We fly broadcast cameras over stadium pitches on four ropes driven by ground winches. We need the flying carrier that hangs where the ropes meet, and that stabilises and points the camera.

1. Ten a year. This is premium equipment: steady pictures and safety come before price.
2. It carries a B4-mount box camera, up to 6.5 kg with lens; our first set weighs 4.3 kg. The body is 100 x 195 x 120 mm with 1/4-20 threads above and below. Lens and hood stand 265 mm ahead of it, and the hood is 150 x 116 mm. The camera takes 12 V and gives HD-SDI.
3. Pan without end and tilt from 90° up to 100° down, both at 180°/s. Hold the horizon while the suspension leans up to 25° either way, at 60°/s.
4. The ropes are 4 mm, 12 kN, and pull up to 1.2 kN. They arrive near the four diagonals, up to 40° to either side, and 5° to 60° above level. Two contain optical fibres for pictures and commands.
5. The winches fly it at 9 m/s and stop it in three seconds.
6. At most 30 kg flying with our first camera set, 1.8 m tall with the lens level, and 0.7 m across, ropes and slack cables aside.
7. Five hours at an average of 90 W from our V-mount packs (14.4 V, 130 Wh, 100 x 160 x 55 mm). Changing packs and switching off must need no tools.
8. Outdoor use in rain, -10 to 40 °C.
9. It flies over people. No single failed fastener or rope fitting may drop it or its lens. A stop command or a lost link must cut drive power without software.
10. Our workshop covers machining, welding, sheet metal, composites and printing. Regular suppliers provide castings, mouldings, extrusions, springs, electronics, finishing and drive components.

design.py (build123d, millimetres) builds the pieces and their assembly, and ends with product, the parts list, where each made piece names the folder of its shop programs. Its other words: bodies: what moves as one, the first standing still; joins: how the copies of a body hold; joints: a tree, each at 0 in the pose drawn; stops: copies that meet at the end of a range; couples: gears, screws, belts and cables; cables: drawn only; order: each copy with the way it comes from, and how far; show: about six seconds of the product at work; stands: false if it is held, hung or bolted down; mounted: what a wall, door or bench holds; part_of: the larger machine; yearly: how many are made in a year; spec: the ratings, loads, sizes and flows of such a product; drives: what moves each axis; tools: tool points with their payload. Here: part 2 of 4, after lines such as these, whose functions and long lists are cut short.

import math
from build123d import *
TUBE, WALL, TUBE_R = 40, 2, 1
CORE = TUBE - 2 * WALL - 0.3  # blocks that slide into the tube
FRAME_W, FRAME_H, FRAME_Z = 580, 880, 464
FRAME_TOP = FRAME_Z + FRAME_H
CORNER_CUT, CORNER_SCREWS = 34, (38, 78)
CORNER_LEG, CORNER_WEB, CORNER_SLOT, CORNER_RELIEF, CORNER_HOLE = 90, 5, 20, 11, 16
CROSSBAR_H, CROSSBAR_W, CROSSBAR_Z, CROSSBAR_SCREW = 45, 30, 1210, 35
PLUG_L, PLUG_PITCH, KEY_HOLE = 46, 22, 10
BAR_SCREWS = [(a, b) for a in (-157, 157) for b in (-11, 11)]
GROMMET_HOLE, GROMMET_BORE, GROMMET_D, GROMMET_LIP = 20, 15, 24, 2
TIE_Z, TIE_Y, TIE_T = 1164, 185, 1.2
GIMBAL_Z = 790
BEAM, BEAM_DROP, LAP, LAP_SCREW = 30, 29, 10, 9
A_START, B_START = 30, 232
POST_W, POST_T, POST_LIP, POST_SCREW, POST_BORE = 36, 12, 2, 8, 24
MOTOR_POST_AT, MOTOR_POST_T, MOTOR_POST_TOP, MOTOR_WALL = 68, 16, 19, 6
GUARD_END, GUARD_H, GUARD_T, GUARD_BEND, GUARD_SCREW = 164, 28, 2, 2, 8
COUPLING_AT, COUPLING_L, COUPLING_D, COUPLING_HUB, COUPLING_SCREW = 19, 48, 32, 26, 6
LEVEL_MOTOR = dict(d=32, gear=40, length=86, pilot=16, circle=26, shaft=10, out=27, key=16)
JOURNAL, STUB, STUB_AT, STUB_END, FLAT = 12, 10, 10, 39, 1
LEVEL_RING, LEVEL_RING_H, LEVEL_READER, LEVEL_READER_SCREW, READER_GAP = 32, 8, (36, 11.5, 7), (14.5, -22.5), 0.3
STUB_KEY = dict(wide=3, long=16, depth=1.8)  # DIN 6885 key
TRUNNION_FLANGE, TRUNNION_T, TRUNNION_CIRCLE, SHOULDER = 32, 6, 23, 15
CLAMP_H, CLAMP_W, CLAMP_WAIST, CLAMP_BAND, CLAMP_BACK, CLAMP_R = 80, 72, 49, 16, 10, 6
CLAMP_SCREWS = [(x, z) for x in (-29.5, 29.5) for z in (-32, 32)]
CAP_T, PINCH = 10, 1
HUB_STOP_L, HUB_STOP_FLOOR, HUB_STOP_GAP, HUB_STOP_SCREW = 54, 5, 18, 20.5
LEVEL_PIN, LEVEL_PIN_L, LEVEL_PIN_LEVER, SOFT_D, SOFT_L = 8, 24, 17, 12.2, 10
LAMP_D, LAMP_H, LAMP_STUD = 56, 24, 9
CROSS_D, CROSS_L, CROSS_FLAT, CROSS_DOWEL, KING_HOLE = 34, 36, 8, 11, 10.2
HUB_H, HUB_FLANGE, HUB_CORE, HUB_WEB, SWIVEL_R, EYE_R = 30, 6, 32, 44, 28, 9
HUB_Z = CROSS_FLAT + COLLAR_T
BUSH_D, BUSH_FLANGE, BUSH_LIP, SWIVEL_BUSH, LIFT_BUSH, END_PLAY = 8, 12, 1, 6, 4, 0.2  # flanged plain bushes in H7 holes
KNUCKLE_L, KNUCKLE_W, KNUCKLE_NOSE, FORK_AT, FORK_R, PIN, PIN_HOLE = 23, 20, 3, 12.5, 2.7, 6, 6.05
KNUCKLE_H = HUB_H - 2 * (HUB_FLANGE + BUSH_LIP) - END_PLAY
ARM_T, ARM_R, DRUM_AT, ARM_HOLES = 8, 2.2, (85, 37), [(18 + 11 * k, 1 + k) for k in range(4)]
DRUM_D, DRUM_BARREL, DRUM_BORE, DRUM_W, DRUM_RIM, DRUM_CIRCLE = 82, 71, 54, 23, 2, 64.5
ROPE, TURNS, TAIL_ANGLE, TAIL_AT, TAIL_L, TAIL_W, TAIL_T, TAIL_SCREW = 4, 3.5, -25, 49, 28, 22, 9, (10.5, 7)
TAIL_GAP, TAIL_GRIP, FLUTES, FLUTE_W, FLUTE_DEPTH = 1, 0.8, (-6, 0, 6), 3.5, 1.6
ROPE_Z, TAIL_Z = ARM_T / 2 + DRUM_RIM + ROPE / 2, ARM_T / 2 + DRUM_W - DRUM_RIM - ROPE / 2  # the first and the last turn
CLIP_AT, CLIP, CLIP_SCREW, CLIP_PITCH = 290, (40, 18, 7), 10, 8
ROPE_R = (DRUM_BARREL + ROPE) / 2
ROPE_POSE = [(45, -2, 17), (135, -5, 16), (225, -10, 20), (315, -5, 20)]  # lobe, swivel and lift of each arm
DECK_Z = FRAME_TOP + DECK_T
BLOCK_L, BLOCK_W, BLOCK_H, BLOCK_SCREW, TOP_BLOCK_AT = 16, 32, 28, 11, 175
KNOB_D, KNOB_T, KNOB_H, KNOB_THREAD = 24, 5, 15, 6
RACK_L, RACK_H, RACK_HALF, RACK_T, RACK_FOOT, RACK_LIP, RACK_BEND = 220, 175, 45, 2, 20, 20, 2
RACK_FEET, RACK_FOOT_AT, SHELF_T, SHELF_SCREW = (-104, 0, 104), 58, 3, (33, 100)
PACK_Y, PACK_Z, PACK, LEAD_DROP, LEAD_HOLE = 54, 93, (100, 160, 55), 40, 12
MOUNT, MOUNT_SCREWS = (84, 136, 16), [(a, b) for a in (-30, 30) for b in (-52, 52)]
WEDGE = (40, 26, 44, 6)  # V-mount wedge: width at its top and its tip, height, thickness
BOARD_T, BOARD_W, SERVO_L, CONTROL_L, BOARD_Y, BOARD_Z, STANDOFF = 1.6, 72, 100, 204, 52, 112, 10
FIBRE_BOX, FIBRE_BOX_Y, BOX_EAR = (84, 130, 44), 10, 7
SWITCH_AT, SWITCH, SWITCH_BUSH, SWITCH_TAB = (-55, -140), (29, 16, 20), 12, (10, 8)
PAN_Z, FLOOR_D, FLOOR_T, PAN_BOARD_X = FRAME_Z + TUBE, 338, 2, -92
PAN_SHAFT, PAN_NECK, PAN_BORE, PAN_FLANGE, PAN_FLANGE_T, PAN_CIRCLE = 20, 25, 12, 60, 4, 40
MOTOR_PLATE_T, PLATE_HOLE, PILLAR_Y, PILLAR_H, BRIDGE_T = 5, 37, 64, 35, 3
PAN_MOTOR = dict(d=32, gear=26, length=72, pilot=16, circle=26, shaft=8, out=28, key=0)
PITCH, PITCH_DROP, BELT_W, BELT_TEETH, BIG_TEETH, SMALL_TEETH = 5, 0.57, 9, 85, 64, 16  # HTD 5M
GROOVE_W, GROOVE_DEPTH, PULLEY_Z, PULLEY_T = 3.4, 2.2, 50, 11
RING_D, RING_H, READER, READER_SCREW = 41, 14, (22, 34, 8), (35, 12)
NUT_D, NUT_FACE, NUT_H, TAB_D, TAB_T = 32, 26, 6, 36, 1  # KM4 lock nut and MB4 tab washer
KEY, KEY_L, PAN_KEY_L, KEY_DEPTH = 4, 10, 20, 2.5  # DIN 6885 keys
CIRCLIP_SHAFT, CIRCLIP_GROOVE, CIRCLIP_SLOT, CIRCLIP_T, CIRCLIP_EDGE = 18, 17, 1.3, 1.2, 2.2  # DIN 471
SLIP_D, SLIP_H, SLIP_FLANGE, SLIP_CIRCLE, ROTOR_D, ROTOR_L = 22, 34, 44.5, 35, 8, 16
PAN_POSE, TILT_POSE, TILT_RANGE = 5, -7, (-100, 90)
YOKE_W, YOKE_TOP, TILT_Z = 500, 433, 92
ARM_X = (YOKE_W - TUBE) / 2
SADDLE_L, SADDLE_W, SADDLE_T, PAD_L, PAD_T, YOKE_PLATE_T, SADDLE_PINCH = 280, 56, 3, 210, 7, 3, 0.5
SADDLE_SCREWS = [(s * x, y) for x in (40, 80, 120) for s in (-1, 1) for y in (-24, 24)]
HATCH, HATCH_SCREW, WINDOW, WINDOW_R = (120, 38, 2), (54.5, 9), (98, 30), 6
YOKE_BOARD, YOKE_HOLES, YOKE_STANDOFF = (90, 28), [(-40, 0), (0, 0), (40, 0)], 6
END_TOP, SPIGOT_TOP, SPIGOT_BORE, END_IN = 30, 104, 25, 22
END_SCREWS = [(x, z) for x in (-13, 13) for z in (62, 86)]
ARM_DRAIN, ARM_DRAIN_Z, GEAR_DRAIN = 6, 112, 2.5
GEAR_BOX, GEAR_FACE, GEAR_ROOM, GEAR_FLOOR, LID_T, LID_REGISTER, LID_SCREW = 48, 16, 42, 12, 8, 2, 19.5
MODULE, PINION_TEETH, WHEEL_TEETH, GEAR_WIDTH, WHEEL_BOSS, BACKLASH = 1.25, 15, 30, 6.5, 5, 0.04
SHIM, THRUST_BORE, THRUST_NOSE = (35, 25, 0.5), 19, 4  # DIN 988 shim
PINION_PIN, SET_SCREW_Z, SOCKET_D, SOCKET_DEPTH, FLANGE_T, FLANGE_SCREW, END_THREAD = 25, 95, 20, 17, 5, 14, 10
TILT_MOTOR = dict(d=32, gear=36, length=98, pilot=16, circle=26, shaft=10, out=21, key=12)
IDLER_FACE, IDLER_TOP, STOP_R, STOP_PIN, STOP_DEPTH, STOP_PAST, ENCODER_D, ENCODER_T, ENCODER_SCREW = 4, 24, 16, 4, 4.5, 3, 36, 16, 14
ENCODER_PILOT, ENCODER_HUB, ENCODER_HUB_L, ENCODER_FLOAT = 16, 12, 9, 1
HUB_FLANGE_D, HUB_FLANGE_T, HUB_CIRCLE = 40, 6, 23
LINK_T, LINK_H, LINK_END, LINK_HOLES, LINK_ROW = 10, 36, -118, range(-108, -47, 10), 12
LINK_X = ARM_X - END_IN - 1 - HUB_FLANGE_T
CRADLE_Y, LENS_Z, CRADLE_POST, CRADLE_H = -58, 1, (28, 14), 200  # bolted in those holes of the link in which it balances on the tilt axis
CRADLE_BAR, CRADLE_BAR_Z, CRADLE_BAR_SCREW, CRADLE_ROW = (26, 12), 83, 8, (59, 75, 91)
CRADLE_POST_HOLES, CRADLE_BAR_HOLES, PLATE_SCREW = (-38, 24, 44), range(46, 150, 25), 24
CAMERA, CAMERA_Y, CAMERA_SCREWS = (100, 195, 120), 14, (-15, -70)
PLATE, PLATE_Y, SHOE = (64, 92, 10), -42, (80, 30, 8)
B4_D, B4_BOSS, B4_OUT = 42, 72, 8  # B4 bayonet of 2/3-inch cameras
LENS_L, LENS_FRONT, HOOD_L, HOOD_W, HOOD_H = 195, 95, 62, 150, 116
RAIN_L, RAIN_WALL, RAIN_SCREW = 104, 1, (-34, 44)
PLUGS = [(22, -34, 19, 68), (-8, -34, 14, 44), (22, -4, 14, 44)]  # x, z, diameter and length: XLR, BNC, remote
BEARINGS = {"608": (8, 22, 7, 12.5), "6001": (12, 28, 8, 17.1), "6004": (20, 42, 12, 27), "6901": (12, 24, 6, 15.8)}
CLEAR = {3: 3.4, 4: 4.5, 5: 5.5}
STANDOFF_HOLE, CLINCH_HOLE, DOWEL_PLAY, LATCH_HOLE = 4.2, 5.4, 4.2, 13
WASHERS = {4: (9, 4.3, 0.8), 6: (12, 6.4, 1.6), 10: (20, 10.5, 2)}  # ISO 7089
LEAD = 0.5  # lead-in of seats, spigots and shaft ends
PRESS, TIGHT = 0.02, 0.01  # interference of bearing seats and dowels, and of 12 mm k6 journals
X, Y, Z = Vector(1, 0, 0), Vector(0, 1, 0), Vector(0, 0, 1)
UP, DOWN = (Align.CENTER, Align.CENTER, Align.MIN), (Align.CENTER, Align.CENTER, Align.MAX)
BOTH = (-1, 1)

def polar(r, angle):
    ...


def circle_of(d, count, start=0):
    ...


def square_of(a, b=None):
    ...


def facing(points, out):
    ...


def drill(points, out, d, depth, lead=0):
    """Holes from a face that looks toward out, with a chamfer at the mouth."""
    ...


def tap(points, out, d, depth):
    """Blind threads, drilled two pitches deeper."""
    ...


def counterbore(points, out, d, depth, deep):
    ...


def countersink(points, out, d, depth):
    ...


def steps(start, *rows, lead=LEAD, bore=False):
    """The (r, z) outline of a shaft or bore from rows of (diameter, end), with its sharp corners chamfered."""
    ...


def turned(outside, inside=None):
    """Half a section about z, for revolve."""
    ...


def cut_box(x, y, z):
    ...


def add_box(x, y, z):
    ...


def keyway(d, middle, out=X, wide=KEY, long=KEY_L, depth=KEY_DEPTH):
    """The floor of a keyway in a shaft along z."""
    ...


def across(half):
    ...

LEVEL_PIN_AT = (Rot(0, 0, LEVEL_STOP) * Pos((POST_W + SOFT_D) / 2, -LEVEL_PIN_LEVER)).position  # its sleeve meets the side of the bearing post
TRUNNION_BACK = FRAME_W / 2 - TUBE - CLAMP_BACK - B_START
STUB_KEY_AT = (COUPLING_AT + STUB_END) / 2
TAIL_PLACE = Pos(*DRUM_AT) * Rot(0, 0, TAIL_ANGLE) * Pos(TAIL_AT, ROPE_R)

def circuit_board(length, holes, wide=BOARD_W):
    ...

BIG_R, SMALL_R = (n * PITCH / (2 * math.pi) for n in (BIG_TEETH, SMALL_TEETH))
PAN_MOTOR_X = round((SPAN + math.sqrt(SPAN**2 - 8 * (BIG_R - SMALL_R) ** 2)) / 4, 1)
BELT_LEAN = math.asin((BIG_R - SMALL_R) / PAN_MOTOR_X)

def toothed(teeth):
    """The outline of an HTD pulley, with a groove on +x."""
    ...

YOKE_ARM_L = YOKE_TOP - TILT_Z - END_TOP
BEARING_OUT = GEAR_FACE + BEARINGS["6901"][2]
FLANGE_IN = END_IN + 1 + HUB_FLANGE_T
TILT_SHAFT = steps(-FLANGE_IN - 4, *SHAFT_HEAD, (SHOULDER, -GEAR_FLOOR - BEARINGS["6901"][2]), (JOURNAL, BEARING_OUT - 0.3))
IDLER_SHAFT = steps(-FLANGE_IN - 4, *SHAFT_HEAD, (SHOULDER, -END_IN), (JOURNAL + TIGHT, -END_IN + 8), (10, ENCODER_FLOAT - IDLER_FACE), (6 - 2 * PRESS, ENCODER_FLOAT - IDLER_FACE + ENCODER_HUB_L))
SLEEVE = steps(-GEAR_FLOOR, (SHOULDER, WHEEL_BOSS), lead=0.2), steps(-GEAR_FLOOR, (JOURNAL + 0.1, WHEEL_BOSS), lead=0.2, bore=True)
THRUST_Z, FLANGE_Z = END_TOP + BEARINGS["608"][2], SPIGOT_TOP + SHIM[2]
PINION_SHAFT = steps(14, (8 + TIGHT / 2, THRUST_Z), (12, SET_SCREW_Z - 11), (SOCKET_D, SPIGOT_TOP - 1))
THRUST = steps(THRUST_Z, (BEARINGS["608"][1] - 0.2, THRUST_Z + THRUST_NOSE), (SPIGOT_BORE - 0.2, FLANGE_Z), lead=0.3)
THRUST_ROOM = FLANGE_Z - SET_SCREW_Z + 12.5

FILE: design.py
def make_yoke_saddle():
    """The bridge's top lies on z = 0."""
    with BuildPart() as saddle:
        add_box(across(SADDLE_L / 2), across(SADDLE_W / 2), (SADDLE_PINCH - TUBE, SADDLE_T))
        add_box(across(PAD_L / 2), across(SADDLE_W / 2), (0, PAD_T))
        cut_box(across(SADDLE_L), across(TUBE / 2 + 0.15), (-TUBE, 0))
        drill([(0, 0, PAD_T)], Z, PAN_SHAFT, PAD_T, LEAD)
        drill([(x, y, PAD_T) for x, y in circle_of(PAN_CIRCLE, 6)], Z, 4, PAD_T)
        drill([(x, y, PAD_T) for x, y in SADDLE_SCREWS], Z, CLEAR[4], PAD_T + TUBE)
    return saddle.part


def make_yoke_plate():
    with BuildPart() as plate:
        with BuildSketch():
            RectangleRounded(SADDLE_L, SADDLE_W + 2, 2)
            RectangleRounded(*WINDOW, 2, mode=Mode.SUBTRACT)
        extrude(amount=YOKE_PLATE_T)
        drill([(x, y, YOKE_PLATE_T) for x, y in SADDLE_SCREWS], Z, CLEAR[4], YOKE_PLATE_T)
        drill([(x, y, YOKE_PLATE_T) for x, y in square_of(*HATCH_SCREW)], Z, 3, YOKE_PLATE_T)
    return plate.part


def make_yoke_hatch():
    """Closes the window under the pan shaft, and carries the board on which the head's leads meet the slip ring's."""
    with BuildPart() as hatch:
        with BuildSketch():
            RectangleRounded(*HATCH[:2], 4)
        extrude(amount=HATCH[2])
        drill([(x, y, HATCH[2]) for x, y in square_of(*HATCH_SCREW)], Z, CLEAR[3], HATCH[2])
        drill([(x, y, HATCH[2]) for x, y in YOKE_HOLES], Z, STANDOFF_HOLE, HATCH[2])
    return hatch.part


def make_yoke_board():
    return circuit_board(YOKE_BOARD[0], YOKE_HOLES, YOKE_BOARD[1])


def spigot(depth):
    """The square end that an arm slides over."""
    add_box(across(CORE / 2), across(CORE / 2), (END_TOP, SPIGOT_TOP))
    drill([(0, 0, SPIGOT_TOP)], Z, SPIGOT_BORE, depth)
    for s in BOTH:
        tap([(x, s * CORE / 2, z) for x, z in END_SCREWS], s * Y, 4, 9)


def make_tilt_housing():
    _, seat, wide, _ = BEARINGS["6901"]
    with BuildPart() as housing:
        add_box((-END_IN, TUBE / 2), across(GEAR_BOX / 2), (-GEAR_BOX / 2, END_TOP))
        chamfer(housing.edges().filter_by(Axis.X).group_by(Axis.Z)[0], 2)
        cut_box((GEAR_FACE, TUBE), across(GEAR_BOX), (-GEAR_BOX, GEAR_BOX / 2 + 0.5))
        spigot(SPIGOT_TOP - THRUST_Z - THRUST_NOSE + 1)
        drill([(0, 0, SPIGOT_TOP)], Z, BEARINGS["608"][1] + PRESS, SPIGOT_TOP - 10)  # the outer ring slides in and bears on the thrust sleeve
        drill([(0, 0, -GEAR_BOX / 2)], -Z, GEAR_DRAIN, GEAR_BOX / 2)
        drill([(GEAR_FACE, 0, 0)], X, GEAR_ROOM, GEAR_FACE + GEAR_FLOOR, LEAD)
        drill([(-GEAR_FLOOR, 0, 0)], X, seat - PRESS, wide + 0.2, LEAD)  # room to spare: the lid's bearing takes the wheel's thrust
        drill([(-END_IN, 0, 0)], -X, 20, END_IN)
        tap([(GEAR_FACE, y, z) for y, z in square_of(LID_SCREW)], X, 3, 8)
        tap([(x, y, SPIGOT_TOP) for x, y in square_of(FLANGE_SCREW)], Z, 3, 8)
    return housing.part


def make_tilt_lid():
    _, seat, wide, _ = BEARINGS["6901"]
    with BuildPart() as lid:
        Box(GEAR_BOX, GEAR_BOX, LID_T, align=UP)
        chamfer(lid.edges().filter_by(Axis.Z), 2)
        Cylinder(GEAR_ROOM / 2 - 0.02, LID_REGISTER, align=DOWN)
        drill([(0, 0, -LID_REGISTER)], -Z, seat - PRESS, wide + LID_REGISTER, LEAD)
        drill([(0, 0, LID_T)], Z, 20, LID_T)
        drill([(x, y, LID_T) for x, y in square_of(LID_SCREW)], Z, CLEAR[3], LID_T)
    return lid.part


def make_motor_flange():
    with BuildPart() as flange:
        Box(CORE, CORE, FLANGE_T, align=UP)
        chamfer(flange.edges().filter_by(Axis.Z), 1)
        drill([(0, 0, FLANGE_T)], Z, TILT_MOTOR["pilot"], FLANGE_T, LEAD)
        countersink([(x, y, 0) for x, y in circle_of(TILT_MOTOR["circle"], 4)], -Z, 3, FLANGE_T)
        drill([(x, y, FLANGE_T) for x, y in square_of(FLANGE_SCREW)], Z, CLEAR[3], FLANGE_T)
    return flange.part


def make_idler_block():
    _, seat, wide, _ = BEARINGS["6901"]
    with BuildPart() as block:
        with BuildSketch(Plane.YZ.offset(-END_IN)):
            Circle(TUBE / 2)
            Rectangle(TUBE, END_TOP, align=(Align.CENTER, Align.MIN))
        extrude(amount=END_IN - IDLER_FACE)
        add_box((-END_IN, TUBE / 2), across(TUBE / 2), (IDLER_TOP, END_TOP))
        spigot(SPIGOT_TOP - IDLER_TOP)
        drill([(-END_IN, 0, 0)], -X, seat + PRESS, wide + ENCODER_FLOAT, LEAD)  # the outer ring floats
        drill([(-END_IN, 0, 0)], -X, ENCODER_PILOT, END_IN)
        with BuildSketch(Plane.YZ.offset(-END_IN)):  # the stop pin's groove
            with BuildLine(mode=Mode.PRIVATE) as sweep_line:
                CenterArc((0, 0), STOP_R, TILT_RANGE[0] - STOP_PAST, TILT_RANGE[1] - TILT_RANGE[0] + 2 * STOP_PAST)
            SlotArc(sweep_line.edge(), STOP_PIN + 0.6)
        extrude(amount=STOP_DEPTH, mode=Mode.SUBTRACT)
        tap([(-IDLER_FACE, s * ENCODER_SCREW, 0) for s in BOTH], X, 3, 7)
    return block.part


def make_tilt_shaft():
    with BuildPart() as shaft:
        revolve(turned(TILT_SHAFT), Axis.Z)
        drill([(x, y, -FLANGE_IN) for x, y in circle_of(HUB_CIRCLE, 4, 45)], -Z, 4, HUB_FLANGE_T)
        extrude(keyway(JOURNAL, (WHEEL_BOSS + GEAR_FACE) / 2), KEY, mode=Mode.SUBTRACT)
        tap([(0, 0, BEARING_OUT - 0.3)], Z, 4, END_THREAD)
    return shaft.part


def make_idler_shaft():
    with BuildPart() as shaft:
        revolve(turned(IDLER_SHAFT), Axis.Z)
        drill([(x, y, -FLANGE_IN) for x, y in circle_of(HUB_CIRCLE, 4, 45)], -Z, 4, HUB_FLANGE_T)
        drill([(STOP_R, 0, -FLANGE_IN)], -Z, STOP_PIN - PRESS, HUB_FLANGE_T)
    return shaft.part


def make_wheel_sleeve():
    with BuildPart() as sleeve:
        revolve(turned(*SLEEVE), Axis.Z)
    return sleeve.part


def make_thrust_sleeve():
    """Stands between the pinion's bearing and the motor flange: it takes the gears' thrust and fixes the pinion's height, which the shim under the flange sets."""
    with BuildPart() as sleeve:
        revolve(turned(THRUST), Axis.Z)
        drill([(0, 0, FLANGE_Z)], Z, THRUST_BORE, FLANGE_Z - THRUST_Z)
        drill([(0, 0, FLANGE_Z)], Z, SOCKET_D + 1, THRUST_ROOM)
        drill([(0, -SPIGOT_BORE / 2, SET_SCREW_Z)], -Y, CLEAR[4], SPIGOT_BORE / 2)
    return sleeve.part


def socket_slot():
    """Through the socket's wall and open at its end, for the motor's key."""
    return keyway(TILT_MOTOR["shaft"], SPIGOT_TOP - 5, Y, STUB_KEY["wide"], SOCKET_DEPTH + 4, 0.6)


def make_pinion_shaft():
    with BuildPart() as shaft:
        revolve(turned(PINION_SHAFT), Axis.Z)
        drill([(0, 0, SPIGOT_TOP - 1)], Z, TILT_MOTOR["shaft"], SOCKET_DEPTH, LEAD)
        extrude(socket_slot(), SOCKET_D, mode=Mode.SUBTRACT)
        drill([(0, -SOCKET_D / 2, SET_SCREW_Z)], -Y, 4, SOCKET_D / 2)
        drill([(0, -5, PINION_PIN)], -Y, 3 - PRESS, 10)
    return shaft.part


# ---- Cradle ----

CRADLE_X = LINK_X - LINK_T
BAR_Y = CRADLE_Y + (CRADLE_POST[1] + CRADLE_BAR[1]) / 2


def make_cradle_link():
    """Its two rows of holes move the cradle fore and aft."""
    with BuildPart() as link:
        with BuildSketch() as plan:
            Circle(LINK_H / 2)
            Rectangle(-LINK_END, LINK_H, align=(Align.MAX, Align.CENTER))
            fillet(plan.vertices().group_by(Axis.X)[0], 4)
        extrude(amount=LINK_T)
        drill([(0, 0, LINK_T)], Z, JOURNAL, LINK_T, LEAD)
        drill([(-32, 0, LINK_T)], Z, 20, LINK_T)
        drill([(x, y, LINK_T) for x, y in circle_of(HUB_CIRCLE, 4, 45)], Z, CLEAR[4], LINK_T)
        drill([(x, s * LINK_ROW, LINK_T) for x in LINK_HOLES for s in BOTH], Z, CLEAR[5], LINK_T)
    return link.part


def make_cradle_post():
    """Along x, its middle level with the lens; the link is screwed to the edge toward +y."""
    wide, thick = CRADLE_POST
    with BuildPart() as post:
        Box(CRADLE_H, wide, thick)
        chamfer(post.edges().filter_by(Axis.Z), 1)
        drill([(x, 0, thick / 2) for x in CRADLE_POST_HOLES], Z, 15, thick)
        drill([(s * x, 0, thick / 2) for x in CRADLE_ROW for s in BOTH], Z, 4, thick)
        drill([(s * LINK_ROW - LENS_Z, wide / 2, 0) for s in BOTH], Y, 5, wide)
    return post.part


def make_cradle_bar():
    high, thick = CRADLE_BAR
    with BuildPart() as bar:
        Box(2 * CRADLE_X, high, thick)
        chamfer(bar.edges().filter_by(Axis.Z), 1)
        drill([(x, 0, thick / 2) for x in [0] + [s * a for a in CRADLE_BAR_HOLES for s in BOTH]], Z, 18, thick)
        drill([(x, y, thick / 2) for x, y in square_of(CRADLE_X - CRADLE_POST[0] / 2, CRADLE_BAR_SCREW)], Z, CLEAR[4], thick)
        drill([(s * PLATE_SCREW, high / 2, 0) for s in BOTH], Y, CLEAR[5], high)
    return bar.part


def make_camera_plate():
    """The camera lies on z = 0; its 1/4-20 screws slide in the slots."""
    with BuildPart() as plate:
        with BuildSketch():
            RectangleRounded(*PLATE[:2], 6)
            with Locations(*[(0, y - PLATE_Y) for y in CAMERA_SCREWS]):
                SlotOverall(20, 6.8, rotation=90, mode=Mode.SUBTRACT)
        extrude(amount=PLATE[2])
        drill([(s * PLATE_SCREW, BAR_Y - PLATE_Y, PLATE[2]) for s in BOTH], Z, 5, PLATE[2])
    return plate.part


def make_top_shoe():
    with BuildPart() as shoe:
        with BuildSketch():
            RectangleRounded(*SHOE[:2], 4)
        extrude(amount=SHOE[2])
        counterbore([(s * PLATE_SCREW, 0, SHOE[2]) for s in BOTH], Z, 5, SHOE[2], 5)
    return shoe.part


RAIN_ROWS = [(RAIN_L + 1, 134, -75, 94, 26), (60, 127, -72, 89, 24), (22, 117, -68, 79, 20), (0, 108, -64, 66, 14)]  # depth, width, bottom, top, corner


def rain_body(wall=0, past=0):
    """The hood's outside, or with wall its inside; it opens toward -z and its end lies on the camera's back at z = 0."""
    sections = []
    for k, (depth, wide, low, high, r) in enumerate(RAIN_ROWS):
        z = {0: -depth - past, len(RAIN_ROWS) - 1: RAIN_WALL - wall}.get(k, -depth)
        with BuildSketch(Plane.XY.offset(z)) as section:
            with Locations((0, (low + high) / 2)):
                RectangleRounded(wide - 2 * wall, high - low - 2 * wall, r - wall)
        sections.append(section.sketch)
    with BuildPart() as body:
        loft(sections)
    return body.part


def make_rain_hood():
    with BuildPart() as hood:
        add(rain_body())
        add(rain_body(RAIN_WALL, 0.5), mode=Mode.SUBTRACT)
        for x, y, d, _ in PLUGS:
            drill([(x, y, RAIN_WALL)], Z, d + 4, 2)
        drill([(s * RAIN_SCREW[0], RAIN_SCREW[1], RAIN_WALL) for s in BOTH], Z, CLEAR[4], 2)
    return hood.part


# ---- Bought parts ----


def screw(d, length, head, key, socket, sunk=0):
    with BuildPart() as part:
        revolve(turned([(0.38 * d, -length), (d / 2, 0.12 * d - length), (d / 2, -sunk), *head]), Axis.Z)
        with BuildSketch(Plane.XY.offset(head[-1][1])):
            RegularPolygon(key / 2, 6, major_radius=False)
        extrude(amount=-socket, mode=Mode.SUBTRACT)
    return part.part


def make_cap_screw(d, length):
    head, key = {3: (5.5, 2.5), 4: (7, 3), 5: (8.5, 4), 6.35: (9.5, 4.76), 10: (16, 8)}[d]
    return screw(d, length, [(head / 2, 0), (head / 2, 0.9 * d), (0.45 * head, d)], key, 0.55 * d)


def make_button_screw(d, length):
    r, high = 0.95 * d, 0.55 * d
    return screw(d, length, [(r, 0), (r, 0.15 * high), (0.9 * r, 0.4 * high), (0.41 * r, high)], {3: 2, 4: 2.5, 5: 3}[d], 0.6 * high)


def make_sunk_screw(d, length):
    return screw(d, length, [(1.12 * d, 0)], {3: 2, 4: 2.5}[d], 0.44 * d, 0.62 * d)


def make_set_screw(d, length):
    return screw(d, length, [(d / 2, 0)], d / 2, d / 2, 1)


def make_shoulder_screw(length):
    """ISO 7379, 6 mm shoulder with an M5 end; the head bears on z = 0."""
    with BuildPart() as pin:
        revolve(turned([(2, -length - 9.5), (2.5, -length - 9), (2.5, -length), (PIN / 2, -length), (PIN / 2, 0), (5, 0), (5, 4.1), (4.6, 4.5)]), Axis.Z)
        with BuildSketch(Plane.XY.offset(4.5)):
            RegularPolygon(1.5, 6, major_radius=False)
        extrude(amount=-2.4, mode=Mode.SUBTRACT)
    return pin.part


def make_lock_nut(d):
    flats, high, total = {5: (8, 4.7, 6.2), 10: (16, 8.4, 11.9)}[d]
    with BuildPart() as nut:
        with BuildSketch():
            RegularPolygon(flats / 2, 6, major_radius=False)
        extrude(amount=high)
        with Locations((0, 0, high)):
            Cone(0.47 * flats, 0.4 * flats, total - high, align=UP)
        Hole(d / 2)
    return nut.part


def make_nut(d, flats, high):
    with BuildPart() as nut:
        with BuildSketch():
            RegularPolygon(flats / 2, 6, major_radius=False)
        extrude(amount=high)
        Hole(d / 2)
    return nut.part


def make_bush(long):
    """The flange lies on z = 0."""
    with BuildPart() as bush:
        revolve(turned(steps(BUSH_LIP - long, (BUSH_D, 0), (BUSH_FLANGE, BUSH_LIP), lead=0.2), steps(BUSH_LIP - long, (PIN_HOLE, BUSH_LIP), bore=True, lead=0.2)), Axis.Z)
    return bush.part


def make_rope_clip():
    """Two ropes lie side by side in it, along x."""
    long, wide, high = CLIP
    with BuildPart() as clip:
        with BuildSketch():
            SlotOverall(long, wide)
        extrude(amount=high / 2, both=True)
        with BuildSketch(Plane.XY.offset(high / 2)), Locations(*[(s * CLIP_SCREW, 0) for s in BOTH]):
            RegularPolygon(4, 6, major_radius=False)
        extrude(amount=4)
        drill([(long / 2, s * CLIP_PITCH / 2, 0) for s in BOTH], X, ROPE, long)
    return clip.part


def make_ring(d, bore, high, z=0):
    """Washers, dowels, standoffs and bearing rings."""
    with BuildPart() as ring:
        with Locations((0, 0, z)):
            Cylinder(d / 2, high, align=UP)
        if bore:
            Hole(bore / 2)
    return ring.part


def make_inner_ring(size):
    bore, _, wide, race = BEARINGS[size]
    return make_ring(race, bore, wide)


def make_outer_ring(size):
    _, d, wide, race = BEARINGS[size]
    return make_ring(d, race + 0.6, wide)


def make_clinch_nut():
    with BuildPart() as nut:
        revolve(turned([(2.7, -0.9), (2.7, 0), (3.95, 0), (3.95, 2)], [(2, -0.9), (2, 2)]), Axis.Z)
    return nut.part


def make_pillar():
    with BuildPart() as pillar:
        with BuildSketch():
            RegularPolygon(3.5, 6, major_radius=False)
        extrude(amount=PILLAR_H)
        Cylinder(2, MOTOR_PLATE_T, align=DOWN)
        drill([(0, 0, PILLAR_H)], Z, 4, 10)
    return pillar.part


def make_thumb_screw():
    with BuildPart() as knob:
        revolve(turned(steps(-2 * KNOB_THREAD, (KNOB_THREAD, 0), (KNOB_D / 2, KNOB_H - KNOB_T), (KNOB_D, KNOB_H))), Axis.Z)
        with Locations((0, 0, KNOB_H - KNOB_T / 2)), PolarLocations(KNOB_D / 2, 30):
            Box(0.8, 0.8, KNOB_T, rotation=(0, 0, 45), mode=Mode.SUBTRACT)
    return knob.part


def make_grommet():
    """The wall's outer face lies on z = 0."""
    with BuildPart() as grommet:
        revolve(turned(steps(-WALL - GROMMET_LIP, (GROMMET_D, -WALL), (GROMMET_HOLE, 0), (GROMMET_D, GROMMET_LIP)), steps(-WALL - GROMMET_LIP, (GROMMET_BORE, GROMMET_LIP), bore=True)), Axis.Z)
    return grommet.part


def make_cable_tie(wide, bar, bundle):
    """Drawn tight round a square bar and the bundle that lies on its side toward -x, or with no bar round the bundle alone."""
    with BuildPart() as tie:
        for by, mode in ((TIE_T, Mode.ADD), (0, Mode.SUBTRACT)):
            with BuildSketch():
                if bar:
                    edge, peak = bar / 2 + by, bar / 2 + bundle + by
                    Polygon((edge, edge), (-edge, edge), (-peak, bundle / 2), (-peak, -bundle / 2), (-edge, -edge), (edge, -edge), align=None)
                else:
                    Circle(bundle / 2 + by)
            extrude(amount=wide / 2, both=True, mode=mode)
        add_box(across(wide / 2), ((bar or bundle) / 2 + TIE_T / 2, (bar or bundle) / 2 + 4), across(wide / 2))
    return tie.part


def make_key(wide=KEY, long=KEY_L):
    with BuildPart() as key:
        with BuildSketch():
            SlotOverall(long, wide)
        extrude(amount=wide)
    return key.part


def make_gear_motor(size, start):
    """Gearhead, motor and encoder in one case; the flange face is z = 0 and the shaft points up."""
    d, long = size["d"], size["length"]
    outline = steps(-long, (d - 4, 3 - long), (d, -size["gear"] - 1), (d - 2, -size["gear"]), (d, 0), (size["pilot"] - 0.03, 2), lead=0.4)
    with BuildPart() as motor:
        revolve(turned(outline), Axis.Z)
        drill([(0, 0, 2)], Z, size["shaft"] + 0.1, 12)
        drill([(x, y, 0) for x, y in circle_of(size["circle"], 4, start)], Z, 3, 7)
    return motor.part


def make_motor_shaft(size):
    d = size["shaft"]
    with BuildPart() as shaft:
        revolve(turned(steps(-9.9, (d, size["out"]))), Axis.Z)
        if size["key"]:
            extrude(keyway(d, size["out"] - 2 - size["key"] / 2, Y, **{**STUB_KEY, "long": size["key"]}), STUB_KEY["wide"])
        else:
            cut_box(across(d), (d / 2 - FLAT, d), (5, size["out"]))
    return shaft.part


COUPLING_SCREWS, KEY_TOP = (COUPLING_SCREW, COUPLING_L - COUPLING_SCREW), STUB / 2 - STUB_KEY["depth"] + STUB_KEY["wide"]


def make_coupling():
    outline = steps(0, (COUPLING_HUB, 12), (COUPLING_D, COUPLING_L - 12), (COUPLING_HUB, COUPLING_L), lead=1)
    with BuildPart() as coupling:
        revolve(turned(outline), Axis.Z)
        for z, s in ((0, -1), (COUPLING_L, 1)):
            deep = STUB_END - COUPLING_AT + 1
            drill([(0, 0, z)], s * Z, STUB, deep, LEAD)
            cut_box(across(STUB_KEY["wide"] / 2), (0, KEY_TOP + 0.2), (z, z - s * deep))
        drill([(0, COUPLING_HUB / 2, z) for z in COUPLING_SCREWS], Y, 4, COUPLING_HUB / 2)
    return coupling.part


def make_tally_lamp():
    with BuildPart() as lamp:
        with BuildSketch(Plane.XZ):
            with BuildLine():
                Polyline((0, LAMP_H), (0, -LAMP_STUD), (4, -LAMP_STUD), (4, 0), (LAMP_D / 2, 0), (LAMP_D / 2, 6))
                EllipticalCenterArc((0, 6), LAMP_D / 2, LAMP_H - 6, start_angle=0, arc_size=90)
            make_face()
        revolve(axis=Axis.Z)
    return lamp.part


def wedge_outline(play):
    top, tip, high, _ = WEDGE
    return [(-tip / 2 - play, -high / 2 - play), (tip / 2 + play, -high / 2 - play), (top / 2 + play, high / 2), (-top / 2 - play, high / 2)]


def make_battery_mount():
    """A V-mount plate: the wedge drops behind its lips and under its latch."""
    top, _, high, thick = WEDGE
    with BuildPart() as mount:
        with BuildSketch():
            RectangleRounded(*MOUNT[:2], 6)
        extrude(amount=MOUNT[2])
        for play, z in ((0, MOUNT[2] - thick), (-4, MOUNT[2] - thick / 2)):
            with BuildSketch(Plane.XY.offset(z)):
                Polygon(*wedge_outline(play), align=None)
            extrude(amount=thick / 2, mode=Mode.SUBTRACT)
        cut_box(across(top / 2 + 1), (high / 2, MOUNT[1]), (MOUNT[2] - thick, MOUNT[2]))
        add_box(across(5), (high / 2, high / 2 + 3), (0, MOUNT[2] - thick + 0.5))
        drill([(x, y, 0) for x, y in MOUNT_SCREWS], -Z, 3, 8)
    return mount.part


def make_battery():
    thick = WEDGE[3]
    with BuildPart() as pack:
        with BuildSketch():
            RectangleRounded(*PACK[:2], 8)
        extrude(amount=PACK[2])
        chamfer(pack.edges().group_by(Axis.Z)[-1], 5)
        with BuildSketch(Plane.XY.offset(PACK[2])):
            with Locations((0, -26)):
                RectangleRounded(70, 72, 4)
        extrude(amount=-1, mode=Mode.SUBTRACT)
        for play, z in ((0, -thick), (-4, -thick / 2)):
            with BuildSketch(Plane.XY.offset(z)):
                Polygon(*wedge_outline(play), align=None)
            extrude(amount=thick / 2)
    return pack.part


def make_box_unit(size, screws, fins=0):
    """A bought box on a foot plate with four holes."""
    with BuildPart() as box:
        with BuildSketch():
            RectangleRounded(*size[:2], 3)
        extrude(amount=size[2])
        chamfer(box.edges().group_by(Axis.Z)[-1], 1)
        Box(size[0], size[1] + 2 * BOX_EAR, 3, align=UP)
        drill([(x, y, 3) for x, y in screws], Z, CLEAR[3], 3)
        if fins:
            with Locations((0, 0, size[2])), GridLocations(size[0] / (fins + 1), 0, fins, 1):
                Box(3, size[1], 6, align=DOWN, mode=Mode.SUBTRACT)
    return box.part


def make_main_switch():
    """The case bears on z = 0; bush and lever point up, and the two terminals down."""
    with BuildPart() as switch:
        Box(*SWITCH, align=DOWN)
        revolve(turned(steps(0, (SWITCH_BUSH, 11), (5, 28))), Axis.Z)
        with Locations(*[(s * SWITCH_TAB[0], 0, -SWITCH[2]) for s in BOTH]):
            Box(0.8, 6.3, SWITCH_TAB[1], align=DOWN)
    return switch.part


def make_motor_pulley():
    with BuildPart() as pulley:
        extrude(toothed(SMALL_TEETH), PULLEY_T)
        with Locations((0, 0, -1), (0, 0, PULLEY_T)):
            Cylinder(14, 1, align=UP)
        Cylinder(8.5, 8, align=DOWN)
        Hole(PAN_MOTOR["shaft"] / 2)
        drill([(0, 8.5, -4.5)], Y, 4, 8.5)
    return pulley.part


BELT_RUN = PAN_MOTOR_X * math.cos(BELT_LEAN)
BIG_WRAP, SMALL_WRAP = BIG_R * (math.pi / 2 + BELT_LEAN), SMALL_R * (math.pi / 2 - BELT_LEAN)


def on_belt(s, out):
    """The point s along the belt's pitch line from the back of the large pulley, and out from it."""
    if s < 0:
        x, y = on_belt(-s, out)
        return x, -y
    if s < BIG_WRAP:
        return -(BIG_R + out) * math.cos(s / BIG_R), (BIG_R + out) * math.sin(s / BIG_R)
    s -= BIG_WRAP
    if s < BELT_RUN:
        return (BIG_R + out) * math.sin(BELT_LEAN) + s * math.cos(BELT_LEAN), (BIG_R + out) * math.cos(BELT_LEAN) - s * math.sin(BELT_LEAN)
    turn = (SMALL_WRAP - s + BELT_RUN) / SMALL_R
    return PAN_MOTOR_X + (SMALL_R + out) * math.cos(turn), (SMALL_R + out) * math.sin(turn)


def make_belt():
    half, back = BIG_WRAP + BELT_RUN + SMALL_WRAP, 1.2
    tooth = [(-1.6, 0), (-1.2, 1.3), (-0.55, 1.9), (0.55, 1.9), (1.2, 1.3), (1.6, 0)]
    spots = [((k * 2 * half / BELT_TEETH + u + half) % (2 * half) - half, deep) for k in range(BELT_TEETH) for u, deep in tooth]
    a, b = BIG_WRAP, BIG_WRAP + BELT_RUN
    with BuildPart() as belt:
        with BuildSketch():
            with BuildLine():
                ThreePointArc(on_belt(-a, back), on_belt(0, back), on_belt(a, back))
                Line(on_belt(a, back), on_belt(b, back))
                ThreePointArc(on_belt(b, back), on_belt(half, back), on_belt(-b, back))
                Line(on_belt(-b, back), on_belt(-a, back))
            make_face()
            Polygon(*[on_belt(s, 0.03 - PITCH_DROP - deep) for s, deep in spots][::-1], align=None, mode=Mode.SUBTRACT)
        extrude(amount=BELT_W / 2, both=True)
    return belt.part


def make_level_ring():
    with BuildPart() as ring:
        revolve(turned(steps(0, (SHOULDER, POST_T - STUB_AT + 0.5), (LEVEL_RING, LEVEL_RING_H), lead=0.3), steps(0, (STUB + 2 * PRESS, LEVEL_RING_H), bore=True, lead=0.3)), Axis.Z)
    return ring.part


def make_level_reader():
    wide, high, thick = LEVEL_READER
    with BuildPart() as reader:
        add_box(across(wide / 2), (-LEVEL_RING / 2 - READER_GAP - high, -LEVEL_RING / 2 - READER_GAP), (0, thick))
        chamfer(reader.edges().filter_by(Axis.Z), 1)
        drill([(s * LEVEL_READER_SCREW[0], LEVEL_READER_SCREW[1], thick) for s in BOTH], Z, CLEAR[3], thick)
    return reader.part


def make_encoder_ring():
    with BuildPart() as ring:
        revolve(turned(steps(0, (NUT_FACE, MOTOR_PLATE_T + 1), (RING_D, RING_H - 1), (30, RING_H), lead=0.3), steps(0, (PAN_SHAFT, RING_H), bore=True)), Axis.Z)
        cut_box((0, PAN_SHAFT / 2 + KEY - KEY_DEPTH + 0.3), across(KEY / 2), (0, RING_H))
    return ring.part


def make_encoder_reader():
    with BuildPart() as reader:
        add_box((-RING_D / 2 - READER_GAP - READER[0], -RING_D / 2 - READER_GAP), across(READER[1] / 2), (0, READER[2]))
        chamfer(reader.edges().filter_by(Axis.Z), 3)
        counterbore([(-READER_SCREW[0], s * READER_SCREW[1], READER[2]) for s in BOTH], Z, 3, READER[2], 3)
    return reader.part


def make_shaft_nut():
    with BuildPart() as nut:
        revolve(turned(steps(0, (NUT_D, NUT_H)), steps(0, (PAN_SHAFT, NUT_H), bore=True, lead=0)), Axis.Z)
        with PolarLocations(NUT_D / 2, 4):
            Box(4, 4, NUT_H, align=UP, mode=Mode.SUBTRACT)
    return nut.part


def make_tab_washer():
    """Its tongue lies in the shaft's keyway, and one tab is bent up into a slot of the nut."""
    with BuildPart() as washer:
        with BuildSketch():
            Circle(NUT_FACE / 2)
            with PolarLocations(NUT_FACE / 2 - 1, 11, 180):
                Rectangle((TAB_D - NUT_FACE) / 2 + 1, KEY - 0.2, align=(Align.MIN, Align.CENTER))
            Circle(PAN_SHAFT / 2 + 0.05, mode=Mode.SUBTRACT)
            with Locations((CIRCLIP_GROOVE / 2, 0)):
                Rectangle(KEY, KEY - 0.2, align=(Align.MIN, Align.CENTER))
        extrude(amount=TAB_T)
        bent = NUT_D / 2 - 1.9
        cut_box((-TAB_D, -bent - TAB_T), across(KEY / 2), (0, TAB_T))
        add_box((-bent - TAB_T, -bent), across(KEY / 2 - 0.1), (0, 4))
    return washer.part


def make_circlip():
    inner, wide, lug, gap = CIRCLIP_GROOVE / 2, 2.4, 3.9, 3.6
    with BuildPart() as clip:
        with BuildSketch():
            with Locations((0, 0.2 * wide)):
                Circle(inner + 0.8 * wide)
            with Locations((0, -0.6 * inner)):
                Rectangle(gap + 2 * lug, inner + lug, align=(Align.CENTER, Align.MAX))
            Circle(inner + lug, mode=Mode.INTERSECT)
            Circle(inner, mode=Mode.SUBTRACT)
            Rectangle(gap, inner + 2 * lug, align=(Align.CENTER, Align.MAX), mode=Mode.SUBTRACT)
            with Locations(*[(s * (gap + lug) / 2, -inner - 1.2) for s in BOTH]):
                Circle(1, mode=Mode.SUBTRACT)
        extrude(amount=CIRCLIP_T)
    return clip.part


def make_slip_ring():
    with BuildPart() as ring:
        revolve(turned(steps(0, (SLIP_FLANGE, 3), (SLIP_D, SLIP_H))), Axis.Z)
        drill([(0, 0, 0)], -Z, ROTOR_D + 0.1, 12)
        drill([(x, y, 3) for x, y in circle_of(SLIP_CIRCLE, 3)], Z, CLEAR[3], 3)
    return ring.part


def make_slip_ring_rotor():
    return make_ring(ROTOR_D, 0, ROTOR_L + 11.9, -ROTOR_L)


def bevel_gear(teeth, mate, phase=0):
    """A straight bevel gear's toothed rim, its apex at the origin and its axis along z."""
    cone, reach = math.atan(teeth / mate), MODULE * math.hypot(teeth, mate) / 2
    pitch = reach * math.tan(cone)
    base = pitch * math.cos(math.radians(20))
    involute = lambda r: math.tan(a := math.acos(min(base / r, 1))) - a
    flank = []
    for rise in (-1.25, -0.5, 0, 0.5, 1):
        r = pitch + rise * MODULE
        half = ((math.pi * MODULE - BACKLASH) / (4 * pitch) + involute(pitch) - involute(r)) / math.cos(cone)
        flank.append((math.tan(cone + math.atan(rise * MODULE / reach)), math.degrees(half)))
    outline = [polar(r, phase + 360 * k / teeth + s * a) for k in range(teeth) for s, side in ((-1, flank), (1, flank[::-1])) for r, a in side]
    edge = lambda along, rise: (along * math.sin(cone) + rise * math.cos(cone), along * math.cos(cone) - rise * math.sin(cone))
    toe, root = edge(reach - GEAR_WIDTH, -1.6 * MODULE), edge(reach, -2.4 * MODULE)
    with BuildPart() as gear:
        for z in (2, reach + 2):
            with BuildSketch(Plane.XY.offset(z)):
                Polygon(*[(x * z, y * z) for x, y in outline], align=None)
        loft(ruled=True)
        revolve(turned([toe, edge(reach - GEAR_WIDTH, 2 * MODULE), edge(reach, 2 * MODULE), root]), Axis.Z, mode=Mode.INTERSECT)
    return gear.part


def make_bevel_pinion():
    with BuildPart() as pinion:
        add(bevel_gear(PINION_TEETH, WHEEL_TEETH))
        revolve(turned([(5, 19), (7.5, 19.6), (7.5, END_TOP - 1), (6, END_TOP - 1), (6, END_TOP)]), Axis.Z)
        Hole(4)
        drill([(0, 8, PINION_PIN)], Y, 3, 16)
    return pinion.part


def make_bevel_wheel():
    with BuildPart() as wheel:
        add(bevel_gear(WHEEL_TEETH, PINION_TEETH, 270 + TILT_POSE - 180 / WHEEL_TEETH))
        revolve(turned(steps(WHEEL_BOSS, (19, GEAR_FACE - 1), (SHOULDER + 0.6, GEAR_FACE), lead=0)), Axis.Z)
        Hole(JOURNAL / 2)
        cut_box((0, JOURNAL / 2 + KEY - KEY_DEPTH + 0.3), across(KEY / 2), (0, GEAR_FACE))
    return wheel.part


def make_tilt_encoder():
    """It has no bearings: its magnet hub turns free in the case, with 0.5 all round and 1 of end float each way."""
    with BuildPart() as encoder:
        revolve(turned(steps(-2, (ENCODER_PILOT - 0.05, 0), (ENCODER_D, 3), (21, ENCODER_T))), Axis.Z)
        drill([(0, 0, -2)], -Z, ENCODER_HUB + 1, ENCODER_HUB_L + 3 * ENCODER_FLOAT + 2)
        drill([(s * ENCODER_SCREW, 0, 3) for s in BOTH], Z, CLEAR[3], 3)
    return encoder.part


def make_camera():
    """The lens axis is y; the front of the body is y = 0."""
    wide, long, high = CAMERA
    with BuildPart() as camera:
        with BuildSketch(Plane.XZ):
            RectangleRounded(wide, high, 12)
        extrude(amount=long)
        chamfer(camera.edges().group_by(Axis.Y)[0] + camera.edges().group_by(Axis.Y)[-1], 2)
        with BuildSketch(Plane.XZ):
            Circle(B4_BOSS / 2)
        extrude(amount=-B4_OUT)
        drill([(0, B4_OUT, 0)], Y, B4_D, 20, LEAD)
        for s in BOTH:
            drill([(0, y - CAMERA_Y, s * high / 2) for y in CAMERA_SCREWS], s * Z, 6.35, 10)
            for k in range(6):  # cooling slots
                cut_box((s * wide / 2, s * (wide / 2 - 1.5)), (-80, -24), (-30 + 12 * k - 2, -30 + 12 * k + 2))
        drill([(s * RAIN_SCREW[0], -long, RAIN_SCREW[1]) for s in BOTH], -Y, 4, 10)
        for x, z, d, _ in PLUGS:
            drill([(x, -long, z)], -Y, d - 4, 12)
    return camera.part


def make_lens():
    """Along z from its bayonet flange, with iris, zoom and focus rings and the servo unit at its side."""
    rows = (B4_D, 0), (66, 14), (74, 34), (70, 38), (80, 74), (76, 82), (88, 140), (84, 150), (LENS_FRONT, LENS_L)
    with BuildPart() as lens:
        revolve(turned(steps(-14, *rows, lead=1)), Axis.Z)
        with BuildSketch(Plane.XY.offset(18)):
            with Locations((-58, -12)):
                RectangleRounded(52, 108, 18)
        extrude(amount=112)
        drill([(0, 0, LENS_L)], Z, LENS_FRONT - 9, 10)
    return lens.part


def make_front_glass():
    with BuildPart() as glass:
        with BuildSketch(Plane.XZ):
            with BuildLine():
                Polyline((0, 9), (0, 0), (LENS_FRONT / 2 - 4.5, 0), (LENS_FRONT / 2 - 4.5, 2))
                TangentArc((0, 9), (LENS_FRONT / 2 - 4.5, 2), tangent=(1, 0))
            make_face()
        revolve(axis=Axis.Z)
    return glass.part


def make_lens_hood():
    with BuildPart() as hood:
        for wall, mode in ((0, Mode.ADD), (3, Mode.SUBTRACT)):
            for z, wide, r in ((wall, HOOD_W - 26, 24), (HOOD_L, HOOD_W, 16)):
                with BuildSketch(Plane.XY.offset(z)):
                    RectangleRounded(wide - 2 * wall, HOOD_H - 2 * wall - (4 if z < HOOD_L else 0), r - wall)
            loft(mode=mode)
        Cylinder(LENS_FRONT / 2 + 4, 12, align=DOWN)
        Hole(LENS_FRONT / 2 - 1)
    return hood.part


def make_plug(d, length):
    with BuildPart() as plug:
        revolve(turned(steps(-11, (d - 4, 0), (d, 0.6 * length), (d - 3, length))), Axis.Z)
    return plug.part


def make_plug_boot(d):
    """Fills the hood's hole, laps over its edge, and is stretched by 6% over the plug."""
    with BuildPart() as boot:
        revolve(turned([(d / 2 + 2, 0), (d / 2 + 2, RAIN_WALL), (d / 2 + 4.5, RAIN_WALL), (d / 2 + 4.5, RAIN_WALL + 1.5), (d / 2 + 1.2, 14)], [(0.47 * d, 0), (0.47 * d, 14)]), Axis.Z)
    return boot.part

# ---- Places, joins and order of assembly ----

PLACES, JOINS = {}, []
BODIES = {name: [] for name in ["hub", "gimbal", "frame", "yoke", "cradle", "pan motor", "tilt motor"] + [f"{part} {k}" for k in range(1, 5) for part in ("knuckle", "rope arm")]}


def seat(origin, z, x=None):
    """A place with its z along z, and its y upward unless x is given."""
    return Plane(origin, x_dir=x or Z.cross(z), z_dir=z).location


def point(place, *local):
    return [round(v, 3) for v in (place * Pos(*local)).position]


def way(place, local):
    return [round(v, 5) + 0.0 for v in (place * Pos(local)).position - place.position]


def enter(name, body, place):
    PLACES.setdefault(name, []).append(place)
    BODIES[body].append(last(name))
    return last(name)


def last(name):
    return f"{name}-{len(PLACES[name])}"


def put(copies, place=None, side=Z, travel=60):
    """One step: the copies come from that side of the place."""
    return [{"put": copies, **({"from": way(place, side), "travel": travel} if place else {})}]


def fit(name, body, place, side=Z, travel=60, join=None):
    copy = enter(name, body, place)
    if join:
        JOINS.append([copy, last(join[0]), join[1]])
    return put([copy], side and place, side, travel)


def fasten(name, body, place, points, out=Z, travel=None, join=None):
    """Screws and the like at points of a piece, with their heads toward out."""
    copies = [enter(name, body, place * spot) for spot in facing(points, out)]
    JOINS.extend([copy, last(join[0]), join[1]] for copy in copies if join)
    return put(copies, place, out, travel or 30)


def aside(name, built, place, side, travel):
    return [{"group": name, "steps": built}, *put(["@" + name], place, side, travel)]


def bearing(size, inner, outer, place, side, travel=60):
    return put([enter(f"Bearing {size} inner ring", inner, place), enter(f"Bearing {size} outer ring", outer, place)], place, side, travel)


def seated(size, shaft, housing):
    JOINS.extend([last(f"Bearing {size} {ring} ring"), last(piece), "press"] for ring, piece in (("inner", shaft), ("outer", housing)) if piece)


def tube_screws(body, tube, points, half=TUBE / 2):
    return [step for s in BOTH for step in fasten("Screw M4x10", body, tube, [(x, y, s * half) for x, y in points], s * Z)]


def corner_screws(body, tube, length, end):
    return tube_screws(body, tube, [(end * (length / 2 - a), 0) for a in CORNER_SCREWS])


def corner(body, tube, length, end):
    """A corner block in one end of a tube."""
    place = tube * seat((end * length / 2, TUBE / 2, 0), end * Z, -end * X) * Rot(0, 0, -45)
    return put([enter("Corner block", body, place)], tube, end * X, CORNER_LEG + 10) + corner_screws(body, tube, length, end)


CENTRE = Pos(0, 0, GIMBAL_Z)
A_SEATS = [CENTRE * seat((s * A_START, 0, 0), s * X) for s in BOTH]
B_SEATS = [CENTRE * seat((0, s * B_START, 0), -s * Y) for s in BOTH]
KNUCKLES = [CENTRE * Rot(0, 0, lobe) * Pos(SWIVEL_R, 0, HUB_Z + HUB_H / 2) * Rot(0, 0, swivel) for lobe, swivel, _ in ROPE_POSE]
ARMS = [knuckle * Pos(KNUCKLE_L, 0, 0) * Rot(0, -lift, 0) * Rot(90, 0, 0) for knuckle, (_, _, lift) in zip(KNUCKLES, ROPE_POSE)]
UPRIGHT_Y, BEAM_Z = (FRAME_W - TUBE) / 2, GIMBAL_Z - BEAM_DROP - BEAM / 2
UPRIGHTS = [seat((0, s * UPRIGHT_Y, FRAME_Z + FRAME_H / 2), -s * X, Z) for s in BOTH]
BOTTOM_BAR, TOP_BAR = seat((0, 0, FRAME_Z + TUBE / 2), -X, Y), seat((0, 0, FRAME_TOP - TUBE / 2), X, Y)
CROSSBAR = seat((0, 0, CROSSBAR_Z), X, Y)
DECK, SHELF, PAN = Pos(0, 0, DECK_Z), Pos(0, 0, DECK_Z + RACK_H + SHELF_T), Pos(0, 0, PAN_Z)
RACK_SIDES = [DECK * Rot(0, 0, turn) * Pos(RACK_HALF, 0, 0) for turn in (0, 180)]
CONTROL_BOARD = RACK_SIDES[1] * seat((RACK_T - STANDOFF, 0, BOARD_Z), -X)
SERVO_BOARDS = [RACK_SIDES[0] * seat((RACK_T - STANDOFF, s * BOARD_Y, BOARD_Z), -X) for s in BOTH] + [Pos(PAN_BOARD_X, 0, FRAME_Z - FLOOR_T + STANDOFF) * Rot(0, 0, 90)]
PAN_BLOCKS = [PAN * Rot(0, 0, turn) * Pos(BAR_SCREWS[-1][0], 0, 0) for turn in (90, 270)]
TOP_BLOCKS = [DECK * Rot(0, 0, turn) * Pos(TOP_BLOCK_AT, 0, 0) for turn in (0, 180)]
HEAD = Rot(0, 0, PAN_POSE)
BRIDGE = HEAD * seat((0, 0, YOKE_TOP - TUBE / 2), -Y, X)
DRIVE_END, IDLER_END = (HEAD * Rot(0, 0, turn) * Pos(ARM_X, 0, TILT_Z) for turn in (180, 0))
CRADLE = HEAD * Pos(0, 0, TILT_Z) * Rot(TILT_POSE, 0, 0)
HATCH_AT = HEAD * Pos(0, 0, YOKE_TOP - TUBE - YOKE_PLATE_T - HATCH[2])
YOKE_BOARD_AT, SWITCH_PLACE = HATCH_AT * Pos(0, 0, YOKE_STANDOFF), DECK * Pos(*SWITCH_AT) * Rot(180, 0, 0)
CLIP_PLACE = Pos(CLIP_AT, DRUM_AT[1] - ROPE_R + CLIP_PITCH / 2, ROPE_Z)
CAMERA_AT = CRADLE * Pos(0, CAMERA_Y, LENS_Z)
CAMERA_BACK, LENS = CAMERA_AT * seat((0, -CAMERA[1], 0), -Y), CAMERA_AT * seat((0, B4_OUT, 0), Y)


def post_bolts(place, middle):
    return fasten("Screw M5x35", "gimbal", place, [(s * POST_SCREW, 5 - BEAM_DROP - BEAM, middle) for s in BOTH], -Y, 45)


def levelling_drive(name, place, output, side):
    post, hub = place * Pos(0, 0, MOTOR_POST_AT), place * Pos(0, 0, COUPLING_AT)
    motor = post * Pos(0, 0, MOTOR_WALL) * Rot(0, 180, 0)
    built = fit("Motor post", "gimbal", post, None)
    built += put([enter("Levelling motor", "gimbal", motor), enter("Levelling motor shaft", output, motor)], post, Z, 50)
    built += fasten("Sunk screw M3x10", "gimbal", post, [(x, y, 0) for x, y in circle_of(LEVEL_MOTOR["circle"], 4)], -Z)
    built += fit("Coupling", output, hub, -Z, 30)
    built += fasten("Set screw M4x6", output, hub, [(0, KEY_TOP + 6, COUPLING_SCREWS[1])], Y)
    built += fit("Motor guard", "gimbal", post, Y, 50)
    for s in BOTH:
        built += fasten("Screw M3x8", "gimbal", post, [(s * (POST_W / 2 + GUARD_T), t * GUARD_SCREW, MOTOR_WALL / 2) for t in BOTH], s * X)
    return aside(name, built, place, side, 120) + post_bolts(post, MOTOR_POST_T / 2)


def lock_coupling(place, output):
    return fasten("Set screw M4x6", output, place, [(0, KEY_TOP + 6, COUPLING_AT + COUPLING_SCREWS[0])], Y)


def post_on_stub(place, body, shaft):
    """The bearing and its post are pressed on at the bench, and on one stub of each axis its encoder; the key goes in after them."""
    built = bearing("6001", body, "gimbal", place, Z) + fit("Bearing post", "gimbal", place)
    seated("6001", shaft, "Bearing post")
    if place is A_SEATS[0] or place is B_SEATS[1]:
        built += put([enter("Level encoder ring", body, place * Pos(0, 0, STUB_AT)), enter("Level encoder reader", "gimbal", place * Pos(0, 0, POST_T))], place)
        JOINS.append([last("Level encoder ring"), last(shaft), "glue"])  # against the shoulder, with retaining compound
        built += fasten("Screw M3x12", "gimbal", place, [(s * LEVEL_READER_SCREW[0], LEVEL_READER_SCREW[1], POST_T + LEVEL_READER[2]) for s in BOTH])
    return built + fit("Stub key", body, place * seat((0, STUB / 2 - STUB_KEY["depth"], STUB_KEY_AT), Y, Z), Z, 10)


def grommet(body, place, at, out, tube):
    return fasten("Grommet", body, place, [at], out, 10, (tube, "snap"))


def tie(name, body, place, on=None):
    copy = enter(name, body, place)
    JOINS.extend([[copy, on, "tie"]] if on else [])
    return [{"put": [copy], "in_place": "tied"}]


def bushes(name, body, place, thick, piece):
    return [step for s in BOTH for step in fasten(name, body, place, [(0, 0, s * thick / 2)], s * Z, 10, (piece, "press"))]


def rope_arm(k, knuckle, arm):
    """Both pins run in bushes; the swivel pin hangs from its head."""
    swivel, body = f"knuckle {k}", f"rope arm {k}"
    drum, tail = arm * Pos(*DRUM_AT, ARM_T / 2), arm * TAIL_PLACE * Pos(0, 0, TAIL_Z)
    built = fit("Rope arm", body, arm, None) + bushes("Lift bush", body, arm, ARM_T, "Rope arm") + fit("Rope drum", body, drum)
    built += fasten("Drum screw", body, drum, [(x, y, -ARM_T) for x, y in circle_of(DRUM_CIRCLE, 6)], -Z)
    built += fit("Clamp seat", body, tail * Pos(0, 0, -TAIL_GAP / 2) * Rot(180, 0, 0), -Z) + fit("Rope clamp", body, tail * Pos(0, 0, TAIL_GAP / 2))
    built += fasten("Screw M3x35", body, tail, [(x, y, TAIL_GAP / 2 + TAIL_T) for x, y in square_of(*TAIL_SCREW)], travel=40)
    steps_ = aside(swivel, fit("Knuckle", swivel, knuckle, None) + bushes("Swivel bush", swivel, knuckle, KNUCKLE_H, "Knuckle"), knuckle, X, 30)
    steps_ += fasten("Swivel pin", "hub", knuckle, [(0, 0, HUB_H / 2)], Z, 45) + fasten("Lock nut M5", "hub", knuckle, [(0, 0, -HUB_H / 2)], -Z)
    steps_ += aside(body, built, knuckle, X, 40)
    return steps_ + fasten("Lift pin", swivel, knuckle, [(KNUCKLE_L, KNUCKLE_W / 2, 0)], Y, 31) + fasten("Lock nut M5", swivel, knuckle, [(KNUCKLE_L, -KNUCKLE_W / 2, 0)], -Y, 11)


def hub_and_cross():
    built = fit("Trunnion cross", "hub", CENTRE * seat((0, 0, 0), X), None)
    for place in A_SEATS:
        built += post_on_stub(place, "hub", "Trunnion cross")
    built += fit("Hub dowel", "hub", CENTRE * Pos(CROSS_DOWEL, 0, -4), join=("Trunnion cross", "press"))
    built += fit("Hub collar", "hub", CENTRE * Pos(0, 0, CROSS_FLAT))
    spider = fit("Rope hub", "hub", CENTRE * Pos(0, 0, HUB_Z), None)
    for k, (knuckle, arm) in enumerate(zip(KNUCKLES, ARMS), 1):
        spider += rope_arm(k, knuckle, arm)
    built += aside("spider", spider, CENTRE, Z, 60)
    built += fasten("King bolt", "hub", CENTRE, [(0, 0, -CROSS_FLAT)], -Z, 100) + fasten("Washer M10", "hub", CENTRE, [(0, 0, HUB_Z + HUB_H)])
    return built + fasten("King nut", "hub", CENTRE, [(0, 0, HUB_Z + HUB_H + WASHERS[10][2])])


def gimbal():
    top = CENTRE * Pos(0, 0, -BEAM_DROP)
    built = fit("Cross beam", "gimbal", top, None) + fit("Long beam", "gimbal", top * Rot(0, 0, 90))
    built += fasten("Screw M4x25", "gimbal", top, [(x, y, -4.5) for x, y in square_of(LAP_SCREW)], travel=40)
    built += fit("Hub stop", "gimbal", top * seat((0, 0, 0), X), Y) + fasten("Screw M4x12", "gimbal", top, [(0, s * HUB_STOP_SCREW, HUB_STOP_FLOOR) for s in BOTH])
    built += fasten("Tally lamp", "gimbal", top, [(0, 0, -BEAM)], -Z)
    for k, place in enumerate(B_SEATS, 1):
        built += levelling_drive(f"drive B{k}", place, "frame", Y)
    built += aside("rope hub", hub_and_cross(), CENTRE, Z, 100)
    for k, place in enumerate(A_SEATS, 1):
        built += post_bolts(place, POST_T / 2) + levelling_drive(f"drive A{k}", place, "hub", Z) + lock_coupling(place, "hub")
    for k, place in enumerate(B_SEATS, 1):
        clamp = place * Pos(0, 0, -TRUNNION_BACK - CLAMP_BACK) * Rot(0, 180, 0)
        unit = fit("Gimbal clamp", "frame", clamp, None) + fit("Trunnion", "frame", place)
        unit += fasten("Sunk screw M4x16", "frame", clamp, [(x, y, 0) for x, y in circle_of(TRUNNION_CIRCLE, 4, 45)], travel=60)
        for s in BOTH:
            pin = clamp * seat((s * LEVEL_PIN_AT.X, LEVEL_PIN_AT.Y, 0), -Z, X)
            unit += fit("Level stop pin", "frame", pin, join=("Gimbal clamp", "press"))
            unit += fit("Soft sleeve", "frame", pin * Pos(0, 0, LEVEL_PIN_L - SOFT_L), join=("Level stop pin", "press"))
        unit += post_on_stub(place, "frame", "Trunnion")
        built += aside(f"clamp {k}", unit, clamp, Z, 60) + post_bolts(place, POST_T / 2) + lock_coupling(place, "frame")
    return built


def upright(k):
    tube, along = UPRIGHTS[k], CROSSBAR_Z - FRAME_Z - FRAME_H / 2
    built = fit("Upright", "frame", tube, None) + corner("frame", tube, FRAME_H, -1) + corner("frame", tube, FRAME_H, 1)
    built += fit("Crossbar plug", "frame", tube * seat((along, -TUBE / 2, 0), Z, -Y), X)
    built += fasten("Screw M5x12", "frame", tube, [(along + s * PLUG_PITCH / 2, WALL - TUBE / 2, 0) for s in BOTH], Y, 60)
    cap = tube * seat((GIMBAL_Z - FRAME_Z - FRAME_H / 2, TUBE / 2, 0), Y, Z)
    built = aside(f"upright {k + 1}", built, tube, Y, 120) + fit("Clamp cap", "frame", cap)
    return built + fasten("Screw M5x16", "frame", cap, [(x, y, CAP_T - 5) for x, y in CLAMP_SCREWS])


def board(name, place, holes, body="frame"):
    return fit(name, body, place, Z, 20) + fasten("Screw M3x6", body, place, [(x, y, BOARD_T) for x, y in holes])


def cover_blocks(blocks, screw, grip):
    return [step for block in blocks for step in fit("Cover block", "frame", block) + fasten(screw, "frame", block, [(0, s * BLOCK_SCREW, -grip) for s in BOTH], -Z, 60)]


def cover_on(name, place, blocks):
    built = fit(name, "frame", place, Z, 320, ("Frame bar", "rests"))
    return built + [step for block in blocks for step in fasten("Thumb screw", "frame", block, [(BLOCK_L / 2, 0, BLOCK_H / 2)], X)]


def yoke_arm(name, end, shaft):
    """The tube over an end block, and the cradle link on its shaft."""
    tube, link = end * seat((0, 0, END_TOP + YOKE_ARM_L / 2), Y, Z), shaft * Pos(0, 0, CRADLE_X - ARM_X)
    built = fit(name, "yoke", tube, X, 200) + tube_screws("yoke", tube, [(z - END_TOP - YOKE_ARM_L / 2, x) for x, z in END_SCREWS])
    built += fit("Cradle link", "cradle", link, -Z) + fasten("Screw M4x16", "cradle", link, [(x, y, 0) for x, y in circle_of(HUB_CIRCLE, 4, 45)], -Z)
    return built, tube
